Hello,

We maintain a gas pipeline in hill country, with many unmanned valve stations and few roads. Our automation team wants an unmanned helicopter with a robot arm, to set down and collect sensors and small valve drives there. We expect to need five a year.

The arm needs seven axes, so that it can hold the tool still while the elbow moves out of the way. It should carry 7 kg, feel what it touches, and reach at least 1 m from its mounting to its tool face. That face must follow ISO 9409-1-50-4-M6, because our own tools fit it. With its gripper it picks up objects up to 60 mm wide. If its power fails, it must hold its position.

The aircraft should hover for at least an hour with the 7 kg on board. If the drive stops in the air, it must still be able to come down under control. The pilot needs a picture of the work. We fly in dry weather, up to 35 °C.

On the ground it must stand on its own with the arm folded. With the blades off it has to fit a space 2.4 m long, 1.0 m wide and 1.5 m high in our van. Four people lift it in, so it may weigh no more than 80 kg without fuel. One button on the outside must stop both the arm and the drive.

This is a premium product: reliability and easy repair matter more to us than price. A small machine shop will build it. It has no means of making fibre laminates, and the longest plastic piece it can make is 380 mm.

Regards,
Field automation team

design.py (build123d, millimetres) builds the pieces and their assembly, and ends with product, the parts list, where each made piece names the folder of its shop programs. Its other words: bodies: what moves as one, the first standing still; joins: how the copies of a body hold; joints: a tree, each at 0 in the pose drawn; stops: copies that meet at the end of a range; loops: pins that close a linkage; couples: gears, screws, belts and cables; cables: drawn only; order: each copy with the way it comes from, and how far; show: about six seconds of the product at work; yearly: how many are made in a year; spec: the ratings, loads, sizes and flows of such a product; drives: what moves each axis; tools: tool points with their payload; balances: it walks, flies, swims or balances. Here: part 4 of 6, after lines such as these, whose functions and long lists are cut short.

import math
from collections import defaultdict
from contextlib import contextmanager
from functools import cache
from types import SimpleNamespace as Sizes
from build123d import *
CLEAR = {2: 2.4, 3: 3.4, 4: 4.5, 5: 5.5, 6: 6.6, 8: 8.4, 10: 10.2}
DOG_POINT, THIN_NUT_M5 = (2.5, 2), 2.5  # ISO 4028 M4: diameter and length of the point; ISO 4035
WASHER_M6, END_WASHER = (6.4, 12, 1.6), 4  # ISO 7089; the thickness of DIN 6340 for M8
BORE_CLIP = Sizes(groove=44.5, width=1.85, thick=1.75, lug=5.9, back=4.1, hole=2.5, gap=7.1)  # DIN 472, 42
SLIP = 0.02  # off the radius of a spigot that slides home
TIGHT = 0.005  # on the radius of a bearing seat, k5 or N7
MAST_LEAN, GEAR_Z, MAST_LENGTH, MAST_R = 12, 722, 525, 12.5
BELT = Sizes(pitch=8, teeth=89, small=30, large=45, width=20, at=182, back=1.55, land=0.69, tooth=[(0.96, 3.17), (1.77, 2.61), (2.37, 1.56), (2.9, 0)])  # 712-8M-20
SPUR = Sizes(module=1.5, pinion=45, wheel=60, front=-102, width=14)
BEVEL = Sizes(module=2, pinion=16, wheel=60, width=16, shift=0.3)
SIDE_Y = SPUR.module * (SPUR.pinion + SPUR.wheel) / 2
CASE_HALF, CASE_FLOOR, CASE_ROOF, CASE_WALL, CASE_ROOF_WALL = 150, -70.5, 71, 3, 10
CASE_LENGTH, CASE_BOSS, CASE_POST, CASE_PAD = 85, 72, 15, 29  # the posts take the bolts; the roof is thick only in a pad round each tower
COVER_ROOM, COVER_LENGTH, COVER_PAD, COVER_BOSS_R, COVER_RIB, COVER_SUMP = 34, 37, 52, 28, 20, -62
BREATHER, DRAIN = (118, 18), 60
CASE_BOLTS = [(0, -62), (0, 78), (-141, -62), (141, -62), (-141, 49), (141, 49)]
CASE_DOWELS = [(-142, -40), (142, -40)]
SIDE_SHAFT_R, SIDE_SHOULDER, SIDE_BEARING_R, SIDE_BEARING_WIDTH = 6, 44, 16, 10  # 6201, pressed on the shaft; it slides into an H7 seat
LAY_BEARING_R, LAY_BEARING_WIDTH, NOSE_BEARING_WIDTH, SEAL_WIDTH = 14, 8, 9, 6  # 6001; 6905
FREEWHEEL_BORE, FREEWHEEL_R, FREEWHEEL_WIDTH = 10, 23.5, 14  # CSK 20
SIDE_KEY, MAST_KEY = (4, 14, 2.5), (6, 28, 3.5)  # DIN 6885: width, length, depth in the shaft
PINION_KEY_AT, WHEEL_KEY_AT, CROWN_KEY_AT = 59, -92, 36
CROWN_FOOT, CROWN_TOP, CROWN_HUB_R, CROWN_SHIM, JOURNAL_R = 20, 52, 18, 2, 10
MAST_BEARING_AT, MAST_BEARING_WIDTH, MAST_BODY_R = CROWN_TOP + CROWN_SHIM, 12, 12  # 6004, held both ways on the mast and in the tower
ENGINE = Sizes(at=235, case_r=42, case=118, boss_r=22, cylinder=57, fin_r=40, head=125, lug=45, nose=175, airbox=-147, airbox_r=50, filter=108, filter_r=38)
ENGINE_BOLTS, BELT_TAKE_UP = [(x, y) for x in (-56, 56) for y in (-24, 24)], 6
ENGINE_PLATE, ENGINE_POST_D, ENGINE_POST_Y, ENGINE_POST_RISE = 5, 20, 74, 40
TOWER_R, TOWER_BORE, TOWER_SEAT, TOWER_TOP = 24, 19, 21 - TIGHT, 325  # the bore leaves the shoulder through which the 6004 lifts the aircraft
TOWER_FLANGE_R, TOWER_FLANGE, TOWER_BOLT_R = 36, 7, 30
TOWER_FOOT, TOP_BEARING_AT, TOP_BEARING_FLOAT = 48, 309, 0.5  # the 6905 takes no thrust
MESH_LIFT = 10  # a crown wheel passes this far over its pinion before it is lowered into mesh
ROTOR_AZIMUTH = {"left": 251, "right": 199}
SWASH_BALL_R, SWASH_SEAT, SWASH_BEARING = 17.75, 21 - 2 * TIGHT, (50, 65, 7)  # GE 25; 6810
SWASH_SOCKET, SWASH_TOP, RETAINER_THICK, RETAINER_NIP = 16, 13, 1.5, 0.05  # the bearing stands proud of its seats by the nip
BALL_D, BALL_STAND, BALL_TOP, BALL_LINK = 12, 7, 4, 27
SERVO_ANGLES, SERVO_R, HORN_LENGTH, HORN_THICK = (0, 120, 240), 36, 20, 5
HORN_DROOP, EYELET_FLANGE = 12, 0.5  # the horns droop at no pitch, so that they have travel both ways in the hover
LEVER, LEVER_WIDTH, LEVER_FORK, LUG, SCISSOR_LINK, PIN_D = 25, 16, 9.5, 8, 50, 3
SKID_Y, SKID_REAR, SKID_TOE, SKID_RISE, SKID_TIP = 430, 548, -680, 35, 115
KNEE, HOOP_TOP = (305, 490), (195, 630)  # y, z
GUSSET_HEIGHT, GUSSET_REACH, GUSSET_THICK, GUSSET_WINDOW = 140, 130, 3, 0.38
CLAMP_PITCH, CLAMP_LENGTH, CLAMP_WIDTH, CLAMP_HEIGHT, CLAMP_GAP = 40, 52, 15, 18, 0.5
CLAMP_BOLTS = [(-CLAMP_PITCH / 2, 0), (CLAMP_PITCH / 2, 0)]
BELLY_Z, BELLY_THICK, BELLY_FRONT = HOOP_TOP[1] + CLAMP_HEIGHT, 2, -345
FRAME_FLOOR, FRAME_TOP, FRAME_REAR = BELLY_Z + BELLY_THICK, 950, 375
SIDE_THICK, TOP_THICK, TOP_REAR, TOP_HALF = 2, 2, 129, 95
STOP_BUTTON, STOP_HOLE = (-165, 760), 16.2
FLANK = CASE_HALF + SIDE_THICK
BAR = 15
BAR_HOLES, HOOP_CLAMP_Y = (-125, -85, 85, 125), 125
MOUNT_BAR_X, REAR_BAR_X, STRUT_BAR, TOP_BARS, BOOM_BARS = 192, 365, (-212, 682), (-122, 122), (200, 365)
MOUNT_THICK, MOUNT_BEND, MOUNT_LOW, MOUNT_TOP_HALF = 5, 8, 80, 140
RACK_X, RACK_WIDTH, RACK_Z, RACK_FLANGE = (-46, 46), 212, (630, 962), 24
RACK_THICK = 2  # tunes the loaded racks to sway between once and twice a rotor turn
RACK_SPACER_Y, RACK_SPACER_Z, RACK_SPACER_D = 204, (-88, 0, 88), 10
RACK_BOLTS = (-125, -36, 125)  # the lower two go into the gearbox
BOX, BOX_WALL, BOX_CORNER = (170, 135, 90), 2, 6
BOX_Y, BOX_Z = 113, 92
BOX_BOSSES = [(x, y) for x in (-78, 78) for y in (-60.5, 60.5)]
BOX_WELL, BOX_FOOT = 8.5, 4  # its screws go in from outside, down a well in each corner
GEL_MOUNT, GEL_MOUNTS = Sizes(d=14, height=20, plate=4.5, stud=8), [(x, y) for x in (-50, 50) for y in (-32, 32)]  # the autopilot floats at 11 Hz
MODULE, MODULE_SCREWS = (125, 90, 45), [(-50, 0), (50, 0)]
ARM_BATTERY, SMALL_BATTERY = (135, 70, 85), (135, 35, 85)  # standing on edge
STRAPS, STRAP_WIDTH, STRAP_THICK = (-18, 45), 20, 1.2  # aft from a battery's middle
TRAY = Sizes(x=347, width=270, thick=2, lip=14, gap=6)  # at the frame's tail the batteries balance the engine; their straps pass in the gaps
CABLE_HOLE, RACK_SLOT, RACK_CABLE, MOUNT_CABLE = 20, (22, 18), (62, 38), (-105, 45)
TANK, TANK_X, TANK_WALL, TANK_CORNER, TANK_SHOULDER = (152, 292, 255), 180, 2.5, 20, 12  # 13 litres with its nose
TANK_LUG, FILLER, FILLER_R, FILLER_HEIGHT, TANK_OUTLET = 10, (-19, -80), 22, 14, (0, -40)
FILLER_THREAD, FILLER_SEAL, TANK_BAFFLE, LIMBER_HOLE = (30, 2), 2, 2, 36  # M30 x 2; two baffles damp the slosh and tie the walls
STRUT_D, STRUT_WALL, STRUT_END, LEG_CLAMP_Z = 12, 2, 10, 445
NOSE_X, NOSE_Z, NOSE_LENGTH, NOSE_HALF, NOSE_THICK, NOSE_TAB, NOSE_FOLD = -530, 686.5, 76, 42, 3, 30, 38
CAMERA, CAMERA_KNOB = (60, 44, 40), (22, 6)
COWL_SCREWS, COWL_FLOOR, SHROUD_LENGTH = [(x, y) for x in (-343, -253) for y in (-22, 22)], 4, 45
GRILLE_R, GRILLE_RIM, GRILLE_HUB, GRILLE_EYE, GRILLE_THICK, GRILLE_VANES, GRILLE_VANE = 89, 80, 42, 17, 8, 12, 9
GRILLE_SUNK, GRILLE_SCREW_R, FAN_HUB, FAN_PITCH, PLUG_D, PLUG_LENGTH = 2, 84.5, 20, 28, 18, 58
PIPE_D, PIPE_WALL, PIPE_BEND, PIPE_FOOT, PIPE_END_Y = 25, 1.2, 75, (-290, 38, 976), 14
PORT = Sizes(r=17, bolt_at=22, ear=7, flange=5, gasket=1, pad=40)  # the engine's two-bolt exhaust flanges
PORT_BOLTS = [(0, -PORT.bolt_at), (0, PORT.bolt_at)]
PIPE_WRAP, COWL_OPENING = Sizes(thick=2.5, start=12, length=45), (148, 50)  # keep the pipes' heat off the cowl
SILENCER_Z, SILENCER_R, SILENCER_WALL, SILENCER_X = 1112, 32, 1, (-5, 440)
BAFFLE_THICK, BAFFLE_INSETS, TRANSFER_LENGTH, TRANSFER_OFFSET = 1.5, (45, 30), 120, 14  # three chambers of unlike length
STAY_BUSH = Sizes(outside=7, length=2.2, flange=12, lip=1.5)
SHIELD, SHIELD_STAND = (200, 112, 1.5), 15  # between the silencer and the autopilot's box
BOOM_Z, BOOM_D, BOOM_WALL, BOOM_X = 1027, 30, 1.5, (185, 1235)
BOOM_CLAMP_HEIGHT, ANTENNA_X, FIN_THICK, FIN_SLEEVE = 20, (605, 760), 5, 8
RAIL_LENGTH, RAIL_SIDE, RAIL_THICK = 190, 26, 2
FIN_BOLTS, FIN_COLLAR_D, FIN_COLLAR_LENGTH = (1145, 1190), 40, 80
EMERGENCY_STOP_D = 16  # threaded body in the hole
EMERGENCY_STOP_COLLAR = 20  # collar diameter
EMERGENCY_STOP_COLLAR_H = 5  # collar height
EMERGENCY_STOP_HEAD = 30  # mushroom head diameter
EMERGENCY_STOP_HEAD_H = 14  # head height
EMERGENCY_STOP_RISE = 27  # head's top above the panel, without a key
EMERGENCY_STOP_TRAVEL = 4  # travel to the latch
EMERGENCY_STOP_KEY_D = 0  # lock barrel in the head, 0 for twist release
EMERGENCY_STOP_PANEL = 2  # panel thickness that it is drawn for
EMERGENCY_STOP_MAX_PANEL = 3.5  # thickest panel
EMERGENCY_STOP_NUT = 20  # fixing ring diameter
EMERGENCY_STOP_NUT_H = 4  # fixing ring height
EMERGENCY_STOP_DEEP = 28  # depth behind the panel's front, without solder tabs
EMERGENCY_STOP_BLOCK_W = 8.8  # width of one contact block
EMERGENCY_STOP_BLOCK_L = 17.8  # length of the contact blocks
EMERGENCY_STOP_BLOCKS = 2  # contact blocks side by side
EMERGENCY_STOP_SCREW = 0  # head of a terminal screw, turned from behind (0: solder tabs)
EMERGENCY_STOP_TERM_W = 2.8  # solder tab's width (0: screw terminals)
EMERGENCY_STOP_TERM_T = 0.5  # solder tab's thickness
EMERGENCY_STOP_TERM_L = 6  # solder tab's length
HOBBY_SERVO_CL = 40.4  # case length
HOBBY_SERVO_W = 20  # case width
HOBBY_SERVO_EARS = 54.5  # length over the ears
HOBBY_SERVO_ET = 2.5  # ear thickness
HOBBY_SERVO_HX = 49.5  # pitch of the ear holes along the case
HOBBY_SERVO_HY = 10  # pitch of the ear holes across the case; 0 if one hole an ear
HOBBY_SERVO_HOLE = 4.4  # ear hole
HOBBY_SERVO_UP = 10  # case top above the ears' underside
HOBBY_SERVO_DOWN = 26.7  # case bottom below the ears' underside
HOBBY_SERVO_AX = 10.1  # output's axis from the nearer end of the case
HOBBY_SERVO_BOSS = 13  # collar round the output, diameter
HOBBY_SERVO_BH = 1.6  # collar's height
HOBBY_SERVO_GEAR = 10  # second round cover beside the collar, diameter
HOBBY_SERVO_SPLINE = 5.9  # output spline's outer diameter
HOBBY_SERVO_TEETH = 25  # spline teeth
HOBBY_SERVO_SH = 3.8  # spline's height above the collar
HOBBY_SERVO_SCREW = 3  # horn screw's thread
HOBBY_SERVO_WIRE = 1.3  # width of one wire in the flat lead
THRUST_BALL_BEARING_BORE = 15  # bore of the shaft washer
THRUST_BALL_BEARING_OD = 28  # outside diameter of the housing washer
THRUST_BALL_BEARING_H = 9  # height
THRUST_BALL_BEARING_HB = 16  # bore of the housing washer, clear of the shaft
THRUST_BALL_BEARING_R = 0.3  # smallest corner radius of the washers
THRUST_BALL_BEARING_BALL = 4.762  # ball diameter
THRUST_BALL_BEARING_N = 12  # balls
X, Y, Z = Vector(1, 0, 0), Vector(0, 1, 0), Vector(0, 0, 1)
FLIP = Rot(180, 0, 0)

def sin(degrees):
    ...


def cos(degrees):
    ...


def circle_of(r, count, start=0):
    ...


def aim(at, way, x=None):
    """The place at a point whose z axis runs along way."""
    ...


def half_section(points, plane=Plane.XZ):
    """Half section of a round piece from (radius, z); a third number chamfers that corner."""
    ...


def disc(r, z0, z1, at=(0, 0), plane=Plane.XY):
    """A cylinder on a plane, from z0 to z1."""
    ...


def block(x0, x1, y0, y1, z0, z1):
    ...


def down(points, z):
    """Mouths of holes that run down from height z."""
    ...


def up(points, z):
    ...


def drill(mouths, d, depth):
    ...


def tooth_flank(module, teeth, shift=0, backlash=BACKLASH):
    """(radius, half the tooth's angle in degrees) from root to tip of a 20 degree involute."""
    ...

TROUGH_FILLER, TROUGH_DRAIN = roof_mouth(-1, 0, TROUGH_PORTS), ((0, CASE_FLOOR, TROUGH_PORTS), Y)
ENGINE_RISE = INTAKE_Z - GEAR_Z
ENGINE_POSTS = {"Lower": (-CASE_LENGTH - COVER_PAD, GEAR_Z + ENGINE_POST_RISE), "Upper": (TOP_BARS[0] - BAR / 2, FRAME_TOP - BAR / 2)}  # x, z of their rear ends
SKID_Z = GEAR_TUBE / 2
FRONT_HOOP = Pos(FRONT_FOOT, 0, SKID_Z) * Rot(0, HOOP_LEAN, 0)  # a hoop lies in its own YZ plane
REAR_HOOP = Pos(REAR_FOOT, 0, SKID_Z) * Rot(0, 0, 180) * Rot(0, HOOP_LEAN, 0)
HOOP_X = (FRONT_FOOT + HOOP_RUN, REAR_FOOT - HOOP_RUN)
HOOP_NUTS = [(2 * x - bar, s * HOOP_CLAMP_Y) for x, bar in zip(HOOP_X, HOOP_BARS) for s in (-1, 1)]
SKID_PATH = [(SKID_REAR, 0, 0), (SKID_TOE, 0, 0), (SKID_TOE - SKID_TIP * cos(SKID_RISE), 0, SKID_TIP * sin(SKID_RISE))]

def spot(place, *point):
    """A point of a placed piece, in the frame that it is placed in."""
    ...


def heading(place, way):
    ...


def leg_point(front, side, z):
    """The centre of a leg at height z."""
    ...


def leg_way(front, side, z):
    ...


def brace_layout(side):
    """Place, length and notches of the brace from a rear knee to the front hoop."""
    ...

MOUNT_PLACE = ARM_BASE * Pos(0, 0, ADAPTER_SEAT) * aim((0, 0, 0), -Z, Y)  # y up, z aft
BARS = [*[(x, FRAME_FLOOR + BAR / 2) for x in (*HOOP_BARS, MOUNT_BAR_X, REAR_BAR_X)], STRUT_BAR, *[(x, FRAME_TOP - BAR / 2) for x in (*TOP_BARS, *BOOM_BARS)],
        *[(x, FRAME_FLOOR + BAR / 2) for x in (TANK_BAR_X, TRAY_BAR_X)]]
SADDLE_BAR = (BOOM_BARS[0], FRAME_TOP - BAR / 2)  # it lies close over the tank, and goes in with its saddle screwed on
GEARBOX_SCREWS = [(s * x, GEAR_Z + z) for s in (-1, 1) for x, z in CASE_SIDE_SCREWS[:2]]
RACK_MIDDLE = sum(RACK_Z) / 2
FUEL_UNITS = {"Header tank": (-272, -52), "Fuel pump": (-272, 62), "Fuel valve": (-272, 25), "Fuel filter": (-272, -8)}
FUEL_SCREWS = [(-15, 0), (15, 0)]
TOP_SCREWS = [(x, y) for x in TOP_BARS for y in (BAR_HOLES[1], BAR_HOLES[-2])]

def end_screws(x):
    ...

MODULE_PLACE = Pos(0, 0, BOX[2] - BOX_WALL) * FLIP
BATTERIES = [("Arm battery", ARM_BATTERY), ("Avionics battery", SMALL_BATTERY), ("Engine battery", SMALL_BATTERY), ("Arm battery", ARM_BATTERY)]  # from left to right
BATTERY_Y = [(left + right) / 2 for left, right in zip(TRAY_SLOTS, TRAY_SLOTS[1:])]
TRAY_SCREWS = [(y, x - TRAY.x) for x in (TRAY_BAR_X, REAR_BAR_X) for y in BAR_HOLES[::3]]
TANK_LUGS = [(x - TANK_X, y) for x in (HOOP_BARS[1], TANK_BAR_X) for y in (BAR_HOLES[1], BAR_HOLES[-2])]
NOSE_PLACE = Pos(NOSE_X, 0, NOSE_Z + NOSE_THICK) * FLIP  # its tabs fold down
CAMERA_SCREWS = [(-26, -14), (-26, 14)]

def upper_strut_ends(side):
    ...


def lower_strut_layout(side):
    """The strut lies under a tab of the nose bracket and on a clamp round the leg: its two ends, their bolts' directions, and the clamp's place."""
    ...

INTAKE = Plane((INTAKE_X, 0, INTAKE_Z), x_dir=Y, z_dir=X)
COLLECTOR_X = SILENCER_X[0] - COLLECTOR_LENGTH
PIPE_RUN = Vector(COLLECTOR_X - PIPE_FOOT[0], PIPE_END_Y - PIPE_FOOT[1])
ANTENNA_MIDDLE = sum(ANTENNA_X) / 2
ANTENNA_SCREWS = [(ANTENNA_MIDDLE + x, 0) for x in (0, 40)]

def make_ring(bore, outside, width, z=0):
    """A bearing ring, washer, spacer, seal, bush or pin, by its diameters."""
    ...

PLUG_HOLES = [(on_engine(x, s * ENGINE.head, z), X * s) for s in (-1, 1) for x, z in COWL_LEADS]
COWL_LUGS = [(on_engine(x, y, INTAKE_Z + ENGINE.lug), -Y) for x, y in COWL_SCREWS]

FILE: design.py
def bevel_gear(teeth, mate, shift, back, key):
    """A straight bevel gear above its apex; back: its outline from the heel round to the bore."""
    cone, reach = math.degrees(math.atan2(teeth, mate)), BEVEL.module * math.hypot(teeth, mate) / 2
    pitch, virtual, toe = BEVEL.module * teeth / 2, teeth / cos(cone), 1 - BEVEL.width / reach

    def heel(r, angle):
        rise, turn = r - BEVEL.module * virtual / 2, angle / cos(cone)
        return Vector((pitch + rise * cos(cone)) * cos(turn), (pitch + rise * cos(cone)) * sin(turn), reach * cos(cone) - rise * sin(cone))

    flank = tooth_flank(BEVEL.module, virtual, shift, 0.2)
    flank = [(flank[0][0] - 0.8, flank[0][1]), *flank[-5::2]]
    normal = Vector(sin(cone), 0, cos(cone))
    points = [heel(r, way * a) for way in (-1, 1) for r, a in flank[::-way]]
    points = [p * (reach - 0.1) / p.dot(normal) for p in points]
    tooth = Solid.make_loft([Wire.make_polygon([p * f for p in points]) for f in (1, toe + 0.01)], ruled=True)
    root = heel(flank[0][0] + 0.8, 0)
    with BuildPart() as gear:
        revolve(half_section([(root.X * toe, root.Z * toe), (root.X, root.Z), *back]), Axis.Z)
        add([tooth.rotate(Axis.Z, 360 * k / teeth) for k in range(teeth)])
        add(block(0, min(p[0] for p in back) + key[0] - key[2] + 0.3, -key[0] / 2, key[0] / 2, 0, 100), mode=Mode.SUBTRACT)
    return gear.part


def make_crown_wheel():
    back = [(58, 24), (CROWN_HUB_R + 4, 27), (CROWN_HUB_R, 31), (CROWN_HUB_R, CROWN_TOP, 2.5), (JOURNAL_R, CROWN_TOP), (JOURNAL_R, CROWN_FOOT), (41, CROWN_FOOT)]
    return bevel_gear(BEVEL.wheel, BEVEL.pinion, -BEVEL.shift, back, MAST_KEY)


def make_bevel_pinion():
    back = [(11, 62), (11, CASE_BOSS, 2.5), (SIDE_SHAFT_R, CASE_BOSS), (SIDE_SHAFT_R, SIDE_SHOULDER, 0.3), (9, SIDE_SHOULDER)]
    return bevel_gear(BEVEL.pinion, BEVEL.wheel, BEVEL.shift, back, SIDE_KEY)


SERVO_HOLES = [(HOBBY_SERVO_AX - HOBBY_SERVO_CL / 2 + s * HOBBY_SERVO_HX / 2, t * HOBBY_SERVO_HY / 2) for s in (-1, 1) for t in (-1, 1)]


def make_servo_horn():
    with BuildPart() as horn:
        with BuildSketch():
            SlotCenterPoint((HORN_LENGTH / 2, 0), (0, 0), 10)
        extrude(amount=HORN_THICK)
        with BuildSketch():  # the 25-tooth spline
            Circle(HOBBY_SERVO_SPLINE / 2 + SLIP)
            with PolarLocations(HOBBY_SERVO_SPLINE / 2, HOBBY_SERVO_TEETH, -90 - HORN_DROOP):
                Rectangle(0.5, 0.26, mode=Mode.SUBTRACT)
        extrude(amount=HORN_THICK - 2, mode=Mode.SUBTRACT)
        drill(up([(0, 0)], 0), CLEAR[3], HORN_THICK)
        drill(up([(HORN_LENGTH, 0)], 0), 5, HORN_THICK)
    return horn.part


def make_link_ball():
    """Its bore is along z; its collar stands on z = -BALL_STAND."""
    with BuildPart() as ball:
        Sphere(BALL_D / 2)
        split(bisect_by=Plane.XY.offset(BALL_TOP), keep=Keep.BOTTOM)
        add(disc(3.6, -BALL_STAND, 0))
        drill(down([(0, 0)], BALL_TOP), 5.05, BALL_TOP + BALL_STAND)
    return ball.part


def make_link_eye():
    """Its shank runs along +x."""
    with BuildPart() as eye:
        Cylinder(BALL_D / 2 + 1.6, 3.6)
        add([block(0, 13, -3, 3, -1.8, 1.8), disc(4, 12, BALL_LINK, plane=Plane.YZ)])
        Sphere(BALL_D / 2 + 0.05, mode=Mode.SUBTRACT)
        drill([((BALL_LINK, 0, 0), -X)], 5, 12)
    return eye.part


def make_swash_ball():
    with BuildPart() as ball:
        Sphere(SWASH_BALL_R)
        Box(50, 50, 20, mode=Mode.INTERSECT)
        Cylinder(MAST_R, 30, mode=Mode.SUBTRACT)
    return ball.part


def make_swash_socket():
    with BuildPart() as socket:
        add(make_ring(2 * MAST_R, 2 * (SWASH_SEAT + 2 * TIGHT), SWASH_SOCKET, -SWASH_SOCKET / 2))
        Sphere(SWASH_BALL_R + 0.06, mode=Mode.SUBTRACT)
    return socket.part


def make_emergency_stop_body():
    with BuildPart() as body:
        Cylinder(EMERGENCY_STOP_COLLAR / 2, EMERGENCY_STOP_COLLAR_H, align=(Align.CENTER, Align.CENTER, Align.MIN))
        fillet(body.edges().group_by(Axis.Z)[-1], 1.2)
        Cylinder(EMERGENCY_STOP_D / 2, EMERGENCY_STOP_MAX_PANEL + EMERGENCY_STOP_NUT_H + 2, rotation=(180, 0, 0), align=(Align.CENTER, Align.CENTER, Align.MIN))
        with Locations((0, 0, EMERGENCY_STOP_COLLAR_H)):
            Cylinder(0.41 * EMERGENCY_STOP_D + 0.15, 2 * EMERGENCY_STOP_TRAVEL + 2, mode=Mode.SUBTRACT)  # the head's stem slides here
    return body.part


def make_emergency_stop_head():
    with BuildPart() as head:
        with Locations((0, 0, EMERGENCY_STOP_RISE - EMERGENCY_STOP_HEAD_H / 2)):
            Cylinder(EMERGENCY_STOP_HEAD / 2, EMERGENCY_STOP_HEAD_H)
        fillet(head.edges().group_by(Axis.Z)[-1], 0.5 * EMERGENCY_STOP_HEAD_H)
        fillet(head.edges().group_by(Axis.Z)[0], 1.5)
        with Locations((0, 0, EMERGENCY_STOP_COLLAR_H - 0.8)):
            Cylinder(0.41 * EMERGENCY_STOP_D, EMERGENCY_STOP_RISE - EMERGENCY_STOP_COLLAR_H - 2, align=(Align.CENTER, Align.CENTER, Align.MIN))
        if EMERGENCY_STOP_KEY_D:
            with Locations((0, 0, EMERGENCY_STOP_RISE - 1)):
                Cylinder(EMERGENCY_STOP_KEY_D / 2, 5, align=(Align.CENTER, Align.CENTER, Align.MIN))
            with Locations((0, 0, EMERGENCY_STOP_RISE + 4)):
                Box(2, 0.55 * EMERGENCY_STOP_KEY_D, 6, mode=Mode.SUBTRACT)  # keyway
        else:
            with BuildSketch(Plane.XY.offset(EMERGENCY_STOP_RISE)):  # arrows that show the way to turn
                for a in (0, 120, 240):
                    SlotArc(CenterArc((0, 0), 0.19 * EMERGENCY_STOP_HEAD, a, 60), 0.035 * EMERGENCY_STOP_HEAD)
                    with Locations(Location((0.19 * EMERGENCY_STOP_HEAD * math.cos(math.radians(a)), 0.19 * EMERGENCY_STOP_HEAD * math.sin(math.radians(a)), 0), (0, 0, a + 30))):
                        RegularPolygon(0.07 * EMERGENCY_STOP_HEAD, 3)
            extrude(amount=-0.7, mode=Mode.SUBTRACT)
    return head.part


def make_emergency_stop_nut():
    with BuildPart() as nut:
        with Locations((0, 0, -EMERGENCY_STOP_PANEL - EMERGENCY_STOP_NUT_H / 2)):
            Cylinder(EMERGENCY_STOP_NUT / 2, EMERGENCY_STOP_NUT_H)
            with PolarLocations(EMERGENCY_STOP_NUT / 2, 12):
                Cylinder(0.05 * EMERGENCY_STOP_NUT, EMERGENCY_STOP_NUT_H, mode=Mode.SUBTRACT)
            Cylinder(EMERGENCY_STOP_D / 2, EMERGENCY_STOP_NUT_H, mode=Mode.SUBTRACT)
    return nut.part


def make_emergency_stop_contacts():
    top = -EMERGENCY_STOP_MAX_PANEL - EMERGENCY_STOP_NUT_H - 2
    with BuildPart() as contacts:
        with Locations((0, 0, top - 3)):
            Box(EMERGENCY_STOP_COLLAR, EMERGENCY_STOP_COLLAR, 6)  # coupling on the body's end
        fillet(contacts.edges().filter_by(Axis.Z), 2)
        with Locations((0, 0, (top - 6 - EMERGENCY_STOP_DEEP) / 2)):
            with GridLocations(EMERGENCY_STOP_BLOCK_W, 0, EMERGENCY_STOP_BLOCKS, 1):
                Box(EMERGENCY_STOP_BLOCK_W - 0.3, EMERGENCY_STOP_BLOCK_L, EMERGENCY_STOP_DEEP + top - 6)
        if EMERGENCY_STOP_SCREW:
            with GridLocations(EMERGENCY_STOP_BLOCK_W, EMERGENCY_STOP_BLOCK_L, EMERGENCY_STOP_BLOCKS, 2):
                with Locations((0, 0, 8 - EMERGENCY_STOP_DEEP)):
                    Box(4.5, 12, 4.5, mode=Mode.SUBTRACT)  # the wire goes in at the block's end
            with GridLocations(EMERGENCY_STOP_BLOCK_W, EMERGENCY_STOP_BLOCK_L - 10, EMERGENCY_STOP_BLOCKS, 2):
                with Locations((0, 0, -EMERGENCY_STOP_DEEP)):
                    Cylinder(EMERGENCY_STOP_SCREW / 2 + 0.5, 6, mode=Mode.SUBTRACT)
                with Locations((0, 0, 2.2 - EMERGENCY_STOP_DEEP)):
                    Cylinder(EMERGENCY_STOP_SCREW / 2, 2.4)  # terminal screw, sunk
                with Locations((0, 0, 1 - EMERGENCY_STOP_DEEP)):
                    Box(EMERGENCY_STOP_SCREW, 1, 1.6, mode=Mode.SUBTRACT)
        else:
            with Locations((0, 0, -EMERGENCY_STOP_DEEP - EMERGENCY_STOP_TERM_L / 2)):
                with GridLocations(EMERGENCY_STOP_BLOCK_W, EMERGENCY_STOP_BLOCK_L - 1.6 * EMERGENCY_STOP_TERM_W, EMERGENCY_STOP_BLOCKS, 2):
                    Box(EMERGENCY_STOP_TERM_W, EMERGENCY_STOP_TERM_T, EMERGENCY_STOP_TERM_L)
    return contacts.part


def make_hobby_servo_case():
    mid = HOBBY_SERVO_AX - HOBBY_SERVO_CL / 2
    with BuildPart() as case:
        with Locations((mid, 0, (HOBBY_SERVO_UP - HOBBY_SERVO_DOWN) / 2)):
            Box(HOBBY_SERVO_CL, HOBBY_SERVO_W, HOBBY_SERVO_UP + HOBBY_SERVO_DOWN)
        fillet(case.edges().filter_by(Axis.Z), HOBBY_SERVO_W * 0.05)
        for z in (HOBBY_SERVO_UP - 0.28 * (HOBBY_SERVO_UP + HOBBY_SERVO_DOWN) * 0.5, 0.25 * HOBBY_SERVO_UP - 0.75 * HOBBY_SERVO_DOWN):  # seams between lid, middle and floor
            with BuildSketch(Plane.XY.offset(z)):
                with Locations((mid, 0)):
                    Rectangle(HOBBY_SERVO_CL + 1, HOBBY_SERVO_W + 1)
                    Rectangle(HOBBY_SERVO_CL - 0.5, HOBBY_SERVO_W - 0.5, mode=Mode.SUBTRACT)
            extrude(amount=0.25, mode=Mode.SUBTRACT)
        with BuildSketch():
            with Locations((mid, 0)):
                RectangleRounded(HOBBY_SERVO_EARS, HOBBY_SERVO_W, HOBBY_SERVO_W * 0.08)
                with Locations(*[(x, y) for x in (-HOBBY_SERVO_HX / 2, HOBBY_SERVO_HX / 2) for y in (-HOBBY_SERVO_HY / 2, HOBBY_SERVO_HY / 2)]):
                    Circle(HOBBY_SERVO_HOLE / 2, mode=Mode.SUBTRACT)
        extrude(amount=HOBBY_SERVO_ET)
        with Locations((0, 0, HOBBY_SERVO_UP + HOBBY_SERVO_BH / 2)):
            Cylinder(HOBBY_SERVO_BOSS / 2, HOBBY_SERVO_BH)
        with Locations((-HOBBY_SERVO_BOSS / 2 - HOBBY_SERVO_GEAR * 0.15, 0, HOBBY_SERVO_UP + HOBBY_SERVO_BH / 2)):
            Cylinder(HOBBY_SERVO_GEAR / 2, HOBBY_SERVO_BH)
        with Locations((0, 0, HOBBY_SERVO_UP + HOBBY_SERVO_BH)):
            Hole(HOBBY_SERVO_SPLINE / 2 + 0.2, 2)
        with Locations((HOBBY_SERVO_AX, 0, 4 - HOBBY_SERVO_DOWN)):
            Box(3, 3 * HOBBY_SERVO_WIRE + 0.6, HOBBY_SERVO_WIRE + 0.6, mode=Mode.SUBTRACT)  # where the lead comes out
    return case.part


def make_hobby_servo_output():
    low, top = HOBBY_SERVO_UP + HOBBY_SERVO_BH - 2, HOBBY_SERVO_UP + HOBBY_SERVO_BH + HOBBY_SERVO_SH
    with BuildPart() as output:
        with Locations((0, 0, (low + top) / 2)):
            Cylinder(HOBBY_SERVO_SPLINE / 2, top - low)
        with Locations((0, 0, top - HOBBY_SERVO_SH / 2 + 0.2)):
            with PolarLocations(HOBBY_SERVO_SPLINE / 2, HOBBY_SERVO_TEETH):
                Box(0.1 * HOBBY_SERVO_SPLINE, 1.3 * HOBBY_SERVO_SPLINE / HOBBY_SERVO_TEETH, HOBBY_SERVO_SH - 0.4, mode=Mode.SUBTRACT)  # between the teeth
        with Locations((0, 0, top)):
            Hole(HOBBY_SERVO_SCREW / 2, HOBBY_SERVO_SH + 1)
    return output.part


def make_hobby_servo_lead():
    with BuildPart() as lead:  # the first 10 mm of about 250
        with Locations(*[Location((HOBBY_SERVO_AX + 4.2, k * HOBBY_SERVO_WIRE * 0.98, 4 - HOBBY_SERVO_DOWN), (0, 90, 0)) for k in (-1, 0, 1)]):
            Cylinder(HOBBY_SERVO_WIRE / 2, 11.2)
    return lead.part


def thrust_ball_bearing_helper(bore, outside):
    with BuildPart() as washer:
        Cylinder(outside / 2, (THRUST_BALL_BEARING_H - 0.55 * THRUST_BALL_BEARING_BALL) / 2, align=(Align.CENTER, Align.CENTER, Align.MIN))
        Cylinder(bore / 2, THRUST_BALL_BEARING_H, mode=Mode.SUBTRACT)
        fillet(washer.edges().filter_by(GeomType.CIRCLE).group_by(Axis.Z)[0], THRUST_BALL_BEARING_R)
        with Locations((0, 0, THRUST_BALL_BEARING_H / 2 + 0.02 * THRUST_BALL_BEARING_BALL - 0.02)):
            Torus((THRUST_BALL_BEARING_BORE + THRUST_BALL_BEARING_OD) / 4, 0.52 * THRUST_BALL_BEARING_BALL, mode=Mode.SUBTRACT)  # the groove that the balls run in
    return washer.part


def make_thrust_ball_bearing_housing_washer():
    return thrust_ball_bearing_helper(THRUST_BALL_BEARING_HB, THRUST_BALL_BEARING_OD)


def make_thrust_ball_bearing_balls():
    with BuildPart() as balls:
        Cylinder((THRUST_BALL_BEARING_BORE + THRUST_BALL_BEARING_OD) / 4 + 0.58 * THRUST_BALL_BEARING_BALL, 0.35 * THRUST_BALL_BEARING_BALL)  # the cage
        Cylinder((THRUST_BALL_BEARING_BORE + THRUST_BALL_BEARING_OD) / 4 - 0.58 * THRUST_BALL_BEARING_BALL, THRUST_BALL_BEARING_H, mode=Mode.SUBTRACT)
        with PolarLocations((THRUST_BALL_BEARING_BORE + THRUST_BALL_BEARING_OD) / 4, THRUST_BALL_BEARING_N):
            Sphere(THRUST_BALL_BEARING_BALL / 2)
    return Pos(0, 0, THRUST_BALL_BEARING_H / 2) * balls.part


def make_thrust_ball_bearing_shaft_washer():
    return Location((0, 0, THRUST_BALL_BEARING_H), (180, 0, 0)) * thrust_ball_bearing_helper(THRUST_BALL_BEARING_BORE, THRUST_BALL_BEARING_OD - 0.2)


# ================================================================ where each copy sits, on which body, and when it goes in
PLACES, BODIES = defaultdict(list), defaultdict(list, airframe=[])
JOINS, JOINTS, STOPS, LOOPS, COUPLES, MOTORS, CABLES, ORDER = [], [], [], [], [], [], [], [[]]
FRAMES = {}
HERE, TANK_TOP = Location(), Vector(TANK_X, 0, FRAME_FLOOR + BAR + TANK[2])


def numbers(vector):
    return [round(v, 4) for v in Vector(vector)]


def step(names, way=None, travel=60):
    """way: where the copies come from, or a list of straight moves from their place outward."""
    moves = {} if way is None else {"path": [numbers(move) for move in way]} if isinstance(way, list) else {"from": numbers(way), "travel": travel}
    ORDER[-1].append({"put": names, **moves})


def copy(piece, place, body="airframe"):
    PLACES[piece].append(place)
    BODIES[body].append(name := f"{piece}-{len(PLACES[piece])}")
    return name


def put(piece, place, body="airframe", way=Z, travel=60, **joins):
    """One copy, which comes in from its own direction way. press=, glue=, weld= name what it is joined to."""
    name = copy(piece, place, body)
    step([name], heading(place, way) if ORDER[-1] else None, travel)
    JOINS.extend([name, other, kind] for kind, others in joins.items() for other in ([others] if isinstance(others, str) else others))
    return name


def fasten(piece, place, mouths, body="airframe", travel=None, aside=None):
    """Screws, nuts or spacers at the mouths of holes of a placed piece; aside: they are first brought in from this side."""
    by_way = defaultdict(list)
    for at, way in mouths:
        seat = place * aim(at, -way)
        by_way[tuple(numbers(heading(seat, Z)))].append(copy(piece, seat, body))
    length = piece.rpartition("x")[2]
    travel = travel or (float(length) + 3 if length[0].isdigit() else 20)
    for way, names in by_way.items():
        step(names, [Vector(way) * travel, heading(place, aside)] if aside else way, travel)


def wind(piece, place, how="wound"):
    """A belt or strap, laid round what it holds."""
    ORDER[-1].append({"put": [name := copy(piece, place)], "in_place": how})
    return name


@contextmanager
def group(name, way=None, travel=150):
    """What is put inside is built aside, and goes in as one."""
    ORDER.append([])
    yield
    steps = ORDER.pop()
    first = not ORDER[-1]
    ORDER[-1].append({"group": name, "steps": steps})
    step(["@" + name], None if first else way, travel)


def pair(pieces, place, bodies, way=Z, travel=60, seats=(None, None)):
    """The parts of one bought unit, each on its body and in its seat."""
    names = [copy(piece, place, body) for piece, body in zip(pieces, bodies)]
    step(names, heading(place, way) if ORDER[-1] else None, travel)
    JOINS.extend([name, seat, "press"] for name, seat in zip(names, seats) if seat)
    return names


def bearing(size, place, bodies, way=Z, travel=60, seats=(None, None)):
    """bodies and seats: of the outer ring, then of the inner one."""
    return pair((f"{size} outer ring", f"{size} inner ring"), place, bodies, way, travel, seats)


def joint(name, kind, parent, child, place, axis=Z, **more):
    JOINTS.append({"name": name, "type": kind, "on": parent, "moves": child, "at": numbers(place.position), "axis": numbers(heading(place, axis)), **more})


# ---------------------------------------------------------------- landing gear
def lay_landing_gear():
    """The tubes are bent in the T6 temper. The welds lie low on the legs and along the mount plate, clear of the front hoop's largest moment at its clamps."""
    skids = {s: put("Skid", Pos(0, s * SKID_Y, SKID_Z)) for s in (-1, 1)}
    front = put("Hoop", FRONT_HOOP, weld=list(skids.values()))
    braces = [put(name, brace_layout(side)[0], way=-Z, weld=front) for side, name in ((-1, "Left brace"), (1, "Right brace"))]
    rear = put("Hoop", REAR_HOOP, way=heading(REAR_HOOP.inverse(), Vector(cos(15), 0, sin(15))), weld=[*skids.values(), *braces])
    for side in (-1, 1):
        for hoop, is_front in ((front, True), (rear, False)):
            lean = X if is_front else -X
            foot = aim(leg_point(is_front, side, SKID_Z), lean.cross(leg_way(is_front, side, 100)), lean) * Pos(0, 0, -GUSSET_THICK / 2)
            for piece in ("Outer gusset", "Inner gusset")[:1 + is_front]:
                put(piece, foot, way=Vector(1 if piece[0] == "I" else -1, 0.7, 0).normalized(), weld=[hoop, skids[side]])
    plate = put("Mount plate", MOUNT_PLACE, weld=rear)
    put("Round grommet", MOUNT_PLACE * Pos(*MOUNT_CABLE, MOUNT_THICK), snap=plate)
    for side, skid in skids.items():
        for end in (Vector(SKID_PATH[0]), Vector(SKID_PATH[-1])):
            put("Skid plug", Pos(0, side * SKID_Y, SKID_Z) * aim(end, end - Vector(SKID_PATH[1])), press=skid)


# ---------------------------------------------------------------- gearbox
SIDES = {"left": -1, "right": 1}
AFT = Location(Plane((0, 0, GEAR_Z), x_dir=Y, z_dir=X))
FORWARD = Location(Plane((0, 0, GEAR_Z), x_dir=-Y, z_dir=-X))
ENGINE_PLACE, BELT_PLACE = FORWARD * Pos(0, ENGINE_RISE, ENGINE.at), FORWARD * Pos(0, 0, BELT.at) * Rot(0, 0, 90)


def mast_place(side):
    return Pos(0, SIDES[side] * SIDE_Y, GEAR_Z) * Rot(-SIDES[side] * MAST_LEAN, 0, 0)


def timing(side):
    """The angles of a side shaft and its rotor at which all teeth mesh, nearest to the rotor's azimuth."""
    s, tooth, ratio, choices = SIDES[side], 360 / BEVEL.wheel, BEVEL.pinion / BEVEL.wheel, []
    for k in range(SPUR.wheel):
        shaft = (k + (s > 0) / 2) * 360 / SPUR.wheel
        rotor = tooth / 2 - s * (shaft - 90 + s * MAST_LEAN) * ratio
        error = (rotor - ROTOR_AZIMUTH[side] + tooth / 2) % tooth - tooth / 2
        choices.append((round(abs(error), 6), shaft, ROTOR_AZIMUTH[side] + error))
    return min(choices)[1:]


def rotor_place(side):
    return mast_place(side) * Rot(0, 0, timing(side)[1])


def side_shaft_place(side):
    return AFT * Pos(SIDES[side] * SIDE_Y, 0) * Rot(0, 0, timing(side)[0])


def lay_side_shaft(side):
    """The right pinion lies behind its mast and the left one ahead, so the rotors turn opposite ways."""
    s, body, place = SIDES[side], f"{side} shaft", side_shaft_place(side)
    toward = place if s > 0 else place * FLIP
    with group(body, -X, 200):
        shaft = put("Side shaft", place, body)
        put("Key 4x14", place * Pos(SIDE_SHAFT_R - SIDE_KEY[2], 0, s * PINION_KEY_AT), body, X)
        pinion = put("Bevel pinion", toward, body, travel=90)
        put("Shaft sleeve", toward * Pos(0, 0, -CASE_BOSS), body, -Z, 90)
        for end in (place, place * FLIP):
            bearing("6201", end * Pos(0, 0, CASE_BOSS), ("airframe", body), seats=(None, shaft))
    joint(body, "hinge", "airframe", body, place)
    return pinion


def lay_tower(side):
    body, fixed, place = f"{side} rotor", mast_place(side), rotor_place(side)
    with group(f"{side} tower", [heading(fixed, Z * MESH_LIFT), -X * 200]):
        tower = put("Tower", fixed)
        _, inner = bearing("6004", fixed * Pos(0, 0, MAST_BEARING_AT), ("airframe", body), -Z, seats=(tower, None))
        put("Bore circlip", fixed * Pos(0, 0, MAST_BEARING_AT - BORE_CLIP.thick), way=-Z, snap=tower)
        mast = put("Mast", place, body, travel=330, press=inner)
        bearing("6905", fixed * Pos(0, 0, TOP_BEARING_AT), ("airframe", body), travel=220, seats=(tower, mast))
        put("Shaft seal", fixed * Pos(0, 0, TOWER_TOP - SEAL_WIDTH), travel=220, press=tower)
        put("Crown shim", place * Pos(0, 0, CROWN_TOP), body, -Z)
        step([copy("Key 6x28", place * aim((JOURNAL_R - MAST_KEY[2], 0, CROWN_KEY_AT), X, Z), body)], [heading(place, X * 4), heading(place, -Z * 50)])
        crown = put("Crown wheel", place, body, -Z)
        fasten("Mast nut", place, up([(0, 0)], CROWN_FOOT), body)
    joint(body, "hinge", "airframe", body, place)
    return crown

def lay_gearbox():
    with group("gearbox", Z, 400):
        rear = put("Gearbox rear", AFT)
        pinions = {side: lay_side_shaft(side) for side in SIDES}
        crowns = {side: lay_tower(side) for side in SIDES}
        for at in CASE_DOWELS:
            put("Dowel 5x20", AFT * Pos(*at, -9), way=-Z, press=rear)
        front = put("Gearbox front", FORWARD, travel=130)
        for side in SIDES:
            fasten("Cap screw M5x16", mast_place(side), down(circle_of(TOWER_BOLT_R, 4, 45), CASE_ROOF + TOWER_FLANGE))
        wheels = {}
        for side in SIDES:
            body, place = f"{side} shaft", side_shaft_place(side)
            put("Key 4x14", place * Pos(SIDE_SHAFT_R - SIDE_KEY[2], 0, WHEEL_KEY_AT), body, X, 10)
            put("Side seal", place * Pos(0, 0, -CASE_LENGTH - 0.3), way=-Z, press=front)
            wheels[side] = put("Side wheel", place * Pos(0, 0, SPUR.front), body, -Z)
            fasten("Locknut M10", place, up([(0, 0)], SPUR.front), body)
        with group("layshaft", -X):
            shaft = put("Layshaft", AFT, "layshaft")
            bearing("6001", AFT * Pos(0, 0, -CASE_LENGTH), ("airframe", "layshaft"), seats=(None, shaft))
            bearing("6905", FORWARD * Pos(0, 0, CASE_LENGTH + COVER_ROOM), ("airframe", "layshaft"), travel=90, seats=(None, shaft))
        for at in CASE_DOWELS:
            put("Dowel 5x20", FORWARD * Pos(*at, CASE_LENGTH - 11), press=front)
        lid = FORWARD * Pos(0, 0, CASE_LENGTH)
        cover = put("Gear cover", lid, travel=120)
        fasten("Cap screw M6x140", lid, down(CASE_BOLTS, COVER_LENGTH))
        put("Shaft seal", lid * Pos(0, 0, COVER_PAD - SEAL_WIDTH), travel=80, press=cover)
        ports = [lid * Pos(*BREATHER, COVER_PAD), lid * aim((DRAIN, CASE_FLOOR, COVER_ROOM / 2), -Y)] + [AFT * aim(at, -way) for at, way in (TROUGH_FILLER, TROUGH_DRAIN)]
        for piece, port in zip(("Breather plug", "Button screw M8x10") * 2, ports):
            put("Sealing ring", port)
            fasten(piece, port, down([(0, 0)], 1))
        with group("pulley", -X):  # it runs free when the engine stops, so the rotors can autorotate
            pulley = put("Large pulley", BELT_PLACE, "layshaft")
            for z in (-FREEWHEEL_WIDTH, 0):  # both face the same way
                put("Freewheel", BELT_PLACE * Pos(0, 0, z), "layshaft", press=[pulley, shaft])  # drawn locked, its two rings as one
        put("End washer", BELT_PLACE * Pos(0, 0, FREEWHEEL_WIDTH), "layshaft")
        fasten("Cap screw M8x20", BELT_PLACE, down([(0, 0)], FREEWHEEL_WIDTH + END_WASHER), "layshaft")
    joint("layshaft", "hinge", "airframe", "layshaft", AFT)
    train = [("left shaft", "left rotor", pinions["left"], crowns["left"]), ("layshaft", "left shaft", shaft, wheels["left"]),
             ("right shaft", "layshaft", wheels["right"], shaft), ("right rotor", "right shaft", crowns["right"], pinions["right"])]
    ratios = (BEVEL.wheel / BEVEL.pinion, -SPUR.wheel / SPUR.pinion, -SPUR.pinion / SPUR.wheel, -BEVEL.pinion / BEVEL.wheel)
    COUPLES.extend({"follows": a, "drive": b, "ratio": ratio, "between": [p, q]} for (a, b, p, q), ratio in zip(train, ratios))


# ---------------------------------------------------------------- frame and equipment
def lay_frame():
    clamps = [Pos(x, s * HOOP_CLAMP_Y, HOOP_TOP[1]) for x in HOOP_X for s in (-1, 1)]
    for place in clamps:
        put("Tube clamp", place)
    put("Belly plate", Pos(0, 0, BELLY_Z))
    for x, z in BARS[:4]:
        put("Cross bar", Pos(x, 0, z))
    for place in clamps:
        put("Tube clamp", place * FLIP, travel=30)
        fasten("Cap screw M5x50", place * FLIP, down(CLAMP_BOLTS, CLAMP_HEIGHT))
    fasten("Locknut M5", HERE, down(HOOP_NUTS, FRAME_FLOOR))
    fasten("Cap screw M5x20", HERE, up([(MOUNT_BAR_X, y) for y in BAR_HOLES], BELLY_Z - MOUNT_THICK))
    fasten("Button screw M5x10", HERE, up([(REAR_BAR_X, y) for y in BAR_HOLES[1:3]], BELLY_Z))
    lay_gearbox()
    for s in (-1, 1):
        put("Side plate", Location(Plane.XZ.offset(CASE_HALF if s < 0 else -CASE_HALF - SIDE_THICK)), way=-Z * s)
    bars = [bar for bar in BARS if bar != SADDLE_BAR]
    for x, z in bars[4:]:
        put("Cross bar", Pos(x, 0, z), way=-X if (x, z) == STRUT_BAR else Z)
    for s in (-1, 1):
        fasten("Button screw M5x10", HERE, [((x, s * FLANK, z), -Y * s) for x, z in bars + GEARBOX_SCREWS])
    button = FRAMES["Stop button"] = aim((STOP_BUTTON[0], -FLANK, STOP_BUTTON[1]), -Y, X)
    pair(("Stop button body", "Stop button head"), button, ("airframe",) * 2)
    put("Stop button nut", button * Pos(0, 0, EMERGENCY_STOP_PANEL - SIDE_THICK), way=-Z, travel=20)
    put("Stop button contacts", button, way=-Z, travel=20)


def lay_fuel_system():
    for piece, at in FUEL_UNITS.items():
        put(piece, Pos(*at, FRAME_FLOOR), way=-X, travel=200)
        fasten("Button screw M4x8", Pos(*at), up(FUEL_SCREWS, BELLY_Z))
    tank = Pos(TANK_X, 0, FRAME_FLOOR + BAR)
    put("Fuel tank", tank, way=X, travel=320)
    fasten("Cap screw M5x20", tank, down(TANK_LUGS[:2], TANK_LUG), travel=320)
    fasten("Cap screw M5x20", tank, down(TANK_LUGS[2:], TANK_LUG))
    put("Filler seal", tank * Pos(*FILLER, TANK[2] + FILLER_HEIGHT))
    put("Filler cap", tank * Pos(*FILLER, TANK[2] + FILLER_HEIGHT + 0.8 * FILLER_SEAL), travel=25)


def lay_engine():
    ends = lambda x, z, way: [((x, s * ENGINE_POST_Y, z), way) for s in (-1, 1)]
    (cover, low), (bar, high) = ENGINE_POSTS.values()
    fasten("Stud M6x20", HERE, ends(cover - 10, low, X))
    for name, (x, z) in ENGINE_POSTS.items():
        fasten(f"{name} engine post", HERE, ends(x, z, X))
    fasten("Cap screw M6x25", HERE, ends(bar + BAR, high, -X))
    put("Engine plate", ENGINE_PLACE * Pos(0, 0, -ENGINE_PLATE))
    fasten("Cap screw M6x16", HERE, ends(-ENGINE.at, low, X) + ends(-ENGINE.at, high, X))
    crank = ENGINE_PLACE * Rot(0, 0, 90)
    engine = [copy("Engine", ENGINE_PLACE), copy("Crankshaft", crank, "crankshaft")]
    step([*engine, copy("Air filter", ENGINE_PLACE * Pos(0, ENGINE.airbox))], Z, 260)
    fasten("Washer M6", ENGINE_PLACE, up(ENGINE_BOLTS, -ENGINE_PLATE))
    fasten("Cap screw M6x16", ENGINE_PLACE, up(ENGINE_BOLTS, -ENGINE_PLATE - WASHER_M6[2]))
    belt = wind("Belt", BELT_PLACE)  # endless, and slipped on while the engine is loose in its slots
    joint("crankshaft", "hinge", "airframe", "crankshaft", crank)
    COUPLES.append({"follows": "crankshaft", "drive": "layshaft", "between": [engine[1], "Large pulley-1"], "belt": belt})
    MOTORS.append({"joint": "left rotor", "by": engine, "rated": 106, "peak": 110, "speed": 5700})
    step([copy("Cowl", HERE)], [Z * 26, -X * 320])  # over the cylinders from the front, then down on its lugs
    fasten("Button screw M5x12", ENGINE_PLACE * Pos(0, COWL_FLOOR), COWL_LUGS, travel=50)
    fasten("Spark plug", ENGINE_PLACE, PLUG_HOLES, travel=80)
    put("Key 4x14", crank * Pos(SIDE_SHAFT_R - SIDE_KEY[2], 0, ENGINE.nose + FAN_HUB / 2), "crankshaft", X, 10)
    put("Fan wheel", crank * Pos(0, 0, ENGINE.nose), "crankshaft")
    fasten("Locknut M10", crank, down([(0, 0)], ENGINE.nose + FAN_HUB), "crankshaft")
    grille = Location(INTAKE.offset(GRILLE_SUNK))
    put("Fan guard", grille * Pos(0, 0, GRILLE_THICK), way=-Z)
    put("Grille", grille, way=-Z)
    fasten("Tapping screw 3.5x19", grille, up(circle_of(GRILLE_SCREW_R, 4), 0))


def lay_clinch_nuts(place, plate, thick):
    """Behind the plate that a box stands on."""
    for at in BOX_BOSSES:
        put("Clinch nut M4", place * aim((*at, -thick), -Z), travel=10, press=plate)


def lay_box(unit, place):
    """A unit hangs in its box, which goes on when the rack is on the frame."""
    with group(unit, heading(place, Z), 30):
        put("Computer box" if unit == "Vision computer" else "Equipment box", place)
        put(unit, place * MODULE_PLACE, travel=110)
        fasten("Button screw M4x8", place, down(MODULE_SCREWS, BOX[2]))
        if unit == "Vision computer":
            fasten("Button screw M4x30", place, end_screws(BOX[0] / 2))
    fasten("Button screw M4x10", place, down(BOX_BOSSES, BOX_FOOT), travel=100)


TRAY_FLOOR = Pos(TRAY.x, 0, FRAME_FLOOR + BAR + TRAY.thick)


def lay_batteries():
    """With its two straps open, a battery lifts over the tray's lip and comes out aft."""
    seat = TRAY_FLOOR * aim((0, 0, -TRAY.thick), Z, -Y)
    tray = copy("Battery tray", seat)
    step([tray], X, 120)
    fasten("Button screw M5x10", seat, down(TRAY_SCREWS, TRAY.thick), travel=35, aside=Y * 160)
    for (piece, size), y in zip(BATTERIES, BATTERY_Y):
        battery = copy(piece, TRAY_FLOOR * Pos(0, y))
        step([battery], [Z * 25, X * 160])
        for aft in STRAPS:
            strap = wind("Long strap" if size is ARM_BATTERY else "Short strap", TRAY_FLOOR * Pos(aft, y), "threaded")
            JOINS.extend([strap, other, "tie"] for other in (battery, tray))  # closed by hook and loop through a buckle, not knotted


RACK_UNITS = {(-1, -1): ("Arm power unit", "Vision computer"), (1, -1): ("Engine controller", "Servo power unit"), (-1, 1): (None, "Arm computer"), (1, 1): (None, "Data radio")}


def lay_racks():
    for side in (-1, 1):
        boxes = []
        for x, facing in zip(RACK_X, (-1, 1)):
            place = aim((x, side * FLANK, RACK_MIDDLE), X * facing, -Z * side * facing)
            bay = lambda level, offset, way: aim((x + facing * offset, side * (FLANK + BOX_Y), RACK_MIDDLE + level * BOX_Z), way, -Y * side)
            with group(f"rack {side} {facing}", Y * side):
                plate = put("Rack plate", place)
                for level in (-1, 1):
                    put("Oval grommet", place * aim((level * RACK_CABLE[1], RACK_CABLE[0], 0), -Z, Y), snap=plate)
                for level, unit in zip((-1, 1), RACK_UNITS[side, facing]):
                    if unit:
                        boxes.append((unit, seat := bay(level, RACK_THICK, X * facing)))
                        lay_clinch_nuts(seat, plate, RACK_THICK)
            bolts = [(x + facing * (RACK_FLANGE - 8), RACK_MIDDLE + z) for z in RACK_BOLTS]
            fasten("Button screw M5x12", HERE, [((u, side * (FLANK + RACK_THICK), z), -Y * side) for u, z in bolts])
            fasten("Locknut M5", HERE, [((u, side * CASE_HALF, z), Y * side) for u, z in bolts[2:]], travel=10)
        for z in RACK_SPACER_Z:
            spacer = aim((RACK_X[0], side * (FLANK + RACK_SPACER_Y), RACK_MIDDLE + z), X, Y * side)
            put("Rack spacer", spacer, way=X)
            fasten("Button screw M5x10", spacer, up([(0, 0)], -RACK_THICK) + down([(0, 0)], RACK_X[1] - RACK_X[0] + RACK_THICK))
        for unit, seat in boxes:
            lay_box(unit, seat)


def lay_deck():
    """The autopilot stands on gel mounts, clear of its box; a heat shield stands over the box."""
    floor = Pos(0, 0, FRAME_TOP + TOP_THICK)
    with group("deck", [Z * 6, X * 400]):
        lay_clinch_nuts(floor, put("Top deck", Pos(0, 0, FRAME_TOP)), TOP_THICK)
        with group("Autopilot", Z):
            put("Autopilot", floor * Pos(0, 0, GEL_MOUNT.height))
            for at in GEL_MOUNTS:
                pair(("Gel mount stud", "Gel mount", "Gel mount foot"), floor * Pos(*at), ("airframe",) * 3, -Z)
        fasten("Button screw M4x6", floor, up(GEL_MOUNTS, -TOP_THICK))
        with group("autopilot's box", Z):
            put("Equipment box", floor)
            fasten("Standoff", floor, down(MODULE_SCREWS, BOX[2]))
            fasten("Button screw M4x8", floor, up(MODULE_SCREWS, BOX[2] - BOX_WALL))
            put("Heat shield", floor * Pos(0, 0, BOX[2] + SHIELD_STAND))
            fasten("Button screw M4x8", floor, down(MODULE_SCREWS, BOX[2] + SHIELD_STAND + SHIELD[2]))
        fasten("Button screw M4x10", floor, down(BOX_BOSSES, BOX_FOOT), travel=120)
    fasten("Button screw M5x10", HERE, down(TOP_SCREWS, FRAME_TOP + TOP_THICK))


def lay_nose():
    for side in (-1, 1):
        rear, front = upper_strut_ends(side)
        put("Upper strut", aim(rear, Z, front - rear), way=X, travel=330)
        fasten("Cap screw M5x25", Pos(rear), down([(0, 0)], STRUT_D / 2))
    put("Nose bracket", NOSE_PLACE)
    for side, piece in ((-1, "Left strut"), (1, "Right strut")):
        rear, front, bolt, front_bolt, clamp = lower_strut_layout(side)
        for half in (clamp, clamp * FLIP):
            put("Leg clamp", half, travel=30)
        place = aim(rear, bolt, front - rear)
        put(piece, place, way=heading(place.inverse(), (bolt + front_bolt).normalized()), travel=30)
        fasten("Cap screw M5x45", clamp, down(CLAMP_BOLTS[:1], CLAMP_HEIGHT))
        fasten("Cap screw M5x55", clamp, down(CLAMP_BOLTS[1:], CLAMP_HEIGHT + STRUT_D))
        fasten("Locknut M5", clamp, up(CLAMP_BOLTS, -CLAMP_HEIGHT))
        for end in (Pos(upper_strut_ends(side)[1]), aim(front, front_bolt)):
            fasten("Cap screw M5x25", end, down([(0, 0)], STRUT_D / 2))
            fasten("Locknut M5", end, up([(0, 0)], -STRUT_D / 2 - NOSE_THICK), travel=12)
    pair(("Camera", "Camera knob"), Pos(NOSE_X + CAMERA_SCREWS[0][0] + 8 - CAMERA[0] / 2, 0, NOSE_Z + NOSE_THICK), ("airframe",) * 2)
    fasten("Button screw M4x8", NOSE_PLACE, down(CAMERA_SCREWS, NOSE_THICK))


def lay_saddle(place):
    put("Boom saddle", place * FLIP, way=-Z)
    fasten("Cap screw M5x25", place, up(CLAMP_BOLTS, FRAME_TOP - BAR - BOOM_Z))


def lay_tail():
    stations = [Pos(x, 0, BOOM_Z) * Rot(0, 0, 90) for x in BOOM_BARS]
    x, z = SADDLE_BAR
    with group("front saddle", Z, 60):
        put("Cross bar", Pos(x, 0, z))
        lay_saddle(stations[0])
    fasten("Button screw M5x10", HERE, [((x, s * FLANK, z), -Y * s) for s in (-1, 1)])
    lay_saddle(stations[1])
    boom = put("Boom", Pos(0, 0, BOOM_Z))
    put("Fin collar", aim((sum(FIN_BOLTS) / 2, 0, BOOM_Z), X, Z), travel=120, glue=boom)
    put("Boom plug", aim((BOOM_X[1], 0, BOOM_Z), X), travel=20, press=boom)
    for place in stations:
        put("Boom clamp", place)
        fasten("Stud M5x45", place, down(CLAMP_BOLTS, BOOM_CLAMP_HEIGHT + 14.5))
    for x in FIN_BOLTS:
        put("Fin sleeve", aim((x, -FIN_COLLAR_D / 2, BOOM_Z), Y), glue=boom)  # keeps the bolt from crushing the boom
    put("Fin", Location(Plane.XZ.offset(-FIN_COLLAR_D / 2 - FIN_THICK)), way=-Z)
    fasten("Cap screw M5x55", HERE, [((x, -FIN_COLLAR_D / 2, BOOM_Z), Y) for x in FIN_BOLTS])
    fasten("Locknut M5", HERE, [((x, FIN_COLLAR_D / 2 + FIN_THICK, BOOM_Z), -Y) for x in FIN_BOLTS])
    for x in ANTENNA_X:
        for half in (HERE, FLIP):
            put("Boom clamp", Pos(x, 0, BOOM_Z) * Rot(0, 0, 90) * half)
    rail = Pos(0, 0, BOOM_Z + BOOM_CLAMP_HEIGHT + RAIL_THICK)
    with group("antenna", Z):
        put("Antenna rail", rail * FLIP)
        put("Antenna", rail * Pos(ANTENNA_MIDDLE + 20, 0))
        fasten("Button screw M4x8", rail, up(ANTENNA_SCREWS, -RAIL_THICK))
    for x in ANTENNA_X:
        place = Pos(x, 0, BOOM_Z) * Rot(0, 0, 90)
        fasten("Cap screw M5x50", place, down(CLAMP_BOLTS, BOOM_CLAMP_HEIGHT + RAIL_THICK))
        fasten("Locknut M5", place, up(CLAMP_BOLTS, -BOOM_CLAMP_HEIGHT))
    station = lambda x: aim((x, 0, SILENCER_Z), X, Y)
    ports = [Pos(PIPE_FOOT[0], s * PIPE_FOOT[1], PIPE_FOOT[2]) for s in (-1, 1)]
    for port in ports:
        put("Exhaust gasket", port * Pos(0, 0, -PORT.gasket))
    with group("exhaust", [Z * 80, -X * 1000]):
        shell = put("Silencer", station(SILENCER_X[0]))
        for k, (x, way, inset) in enumerate(zip(SILENCER_X, (X, -X), BAFFLE_INSETS), 1):  # the two tubes lie out of line
            seat = aim((x, 0, SILENCER_Z), way, Y) * Pos(0, 0, inset)
            with group(f"baffle {k}", -way, inset + TRANSFER_LENGTH + 10):
                baffle = put("Baffle", seat, weld=shell)
                put("Transfer tube", seat * Pos(0, TRANSFER_OFFSET, -3), weld=baffle)
        collector = put("Collector", station(COLLECTOR_X), way=-Z, weld=shell)
        put("Tail cone", station(SILENCER_X[1]), weld=shell)
        for s, port in zip((-1, 1), ports):
            pipe = put("Exhaust pipe", aim(port.position, Z, (PIPE_RUN.X, s * PIPE_RUN.Y, 0)), way=-X, weld=collector)
            put("Exhaust flange", port, way=-Z, weld=pipe)
            JOINS.append([wind("Pipe wrap", port * Pos(0, 0, PIPE_WRAP.start)), pipe, "tie"])
        for place in stations:
            put("Silencer stay", place * Pos(0, 0, BOOM_CLAMP_HEIGHT), way=-Z, weld=shell)
    for port in ports:
        fasten("Cap screw M5x16", port, down(PORT_BOLTS, PORT.flange))
    for place in stations:
        fasten("Stay bush", place, down(CLAMP_BOLTS, BOOM_CLAMP_HEIGHT + STAY_BUSH.length), travel=17)
        fasten("Hot locknut M5", place, down(CLAMP_BOLTS, BOOM_CLAMP_HEIGHT + STAY_BUSH.length + STAY_BUSH.lip), travel=14)


# ---------------------------------------------------------------- rotor controls and heads
SWIVEL = {"tilt": [-15, 15], "lean": [-15, 15], "turn": [-45, 45]}


def link_end(seat, toward, rod, carrier, kind="Link"):
    """A ball link on the end of a rod; seat has the ball's centre, with z along its bolt."""
    along, bolt = (toward - seat.position).normalized(), heading(seat, Z)
    step([copy(f"{kind} eye", aim(seat.position, bolt - along * bolt.dot(along), along), rod), copy(f"{kind} ball", seat, carrier)], -along, 20)


def link_bolt(seat, carrier, piece="Button screw M5x18"):
    fasten(piece, seat, down([(0, 0)], BALL_TOP), carrier)


def ring_seat(place, angle, r):
    return place * Rot(0, 0, angle) * aim((r + BALL_STAND, 0, 0), X)


def lay_rod(name, piece, start, ends, screws=("Button screw M5x18",) * 2, turnbuckle=False):
    """A rod between two balls, with a lock nut at each; ends: (seat, body) twice."""
    (low, low_body), (high, high_body) = ends
    with group(name, (heading(low, Z) + heading(high, Z)).normalized(), 40):
        run = high.position - low.position
        put(piece, aim(low.position, run) * Pos(0, 0, start), name)
        fasten("Thin nut M5", aim(low.position, run), up([(0, 0)], BALL_LINK + THIN_NUT_M5), name)
        fasten("Left-hand nut M5" if turnbuckle else "Thin nut M5", aim(high.position, -run), up([(0, 0)], BALL_LINK + THIN_NUT_M5), name)
        link_end(low, high.position, name, low_body)
        link_end(high, low.position, name, high_body, "Left-hand link" if turnbuckle else "Link")
    for (seat, body), screw in zip(ends, screws):
        link_bolt(seat, body, screw)
    joint(name, "ball", low_body, name, low, range=SWIVEL)
    LOOPS.append({"between": [name, high_body], "type": "ball", "at": numbers(high.position), "axis": numbers(heading(high, Z))})


def lay_scissor(name, pivot, lug, body, seat, ring):
    """A lever on a lug, and a link from it to a swash ring: the ring may rise and tilt, but not turn."""
    ball = spot(pivot.inverse(), seat.position)
    opening = math.degrees(math.acos((LEVER ** 2 + ball.length ** 2 - SCISSOR_LINK ** 2) / (2 * LEVER * ball.length)))
    lever = pivot * Rot(0, math.copysign(opening, ball.Z) - math.degrees(math.atan2(ball.Z, ball.X)), 0)
    knee = lever * Pos(LEVER, 0)
    along, pin = seat.position - knee.position, aim((0, -LEVER_WIDTH / 2, 0), Y)
    with group(name, heading(pivot, X), 40):
        link = put("Scissor link", aim(knee.position, along, heading(pivot, Y).cross(along)), f"{name} link")
        link_end(seat, knee.position, f"{name} link", ring)
        put("Scissor lever", lever, f"{name} lever", -X)
        put("Dowel 3x16", knee * pin, f"{name} link", press=link)
    put("Dowel 3x16", lever * pin, body, -Z, 17, press=lug)
    link_bolt(seat, ring)
    joint(f"{name} lever", "hinge", body, f"{name} lever", lever, Y, range=[-50, 50])
    joint(f"{name} link", "hinge", f"{name} lever", f"{name} link", knee, Y, range=[-50, 50])
    LOOPS.append({"between": [f"{name} link", ring], "type": "ball", "at": numbers(seat.position), "axis": numbers(heading(seat, Z))})
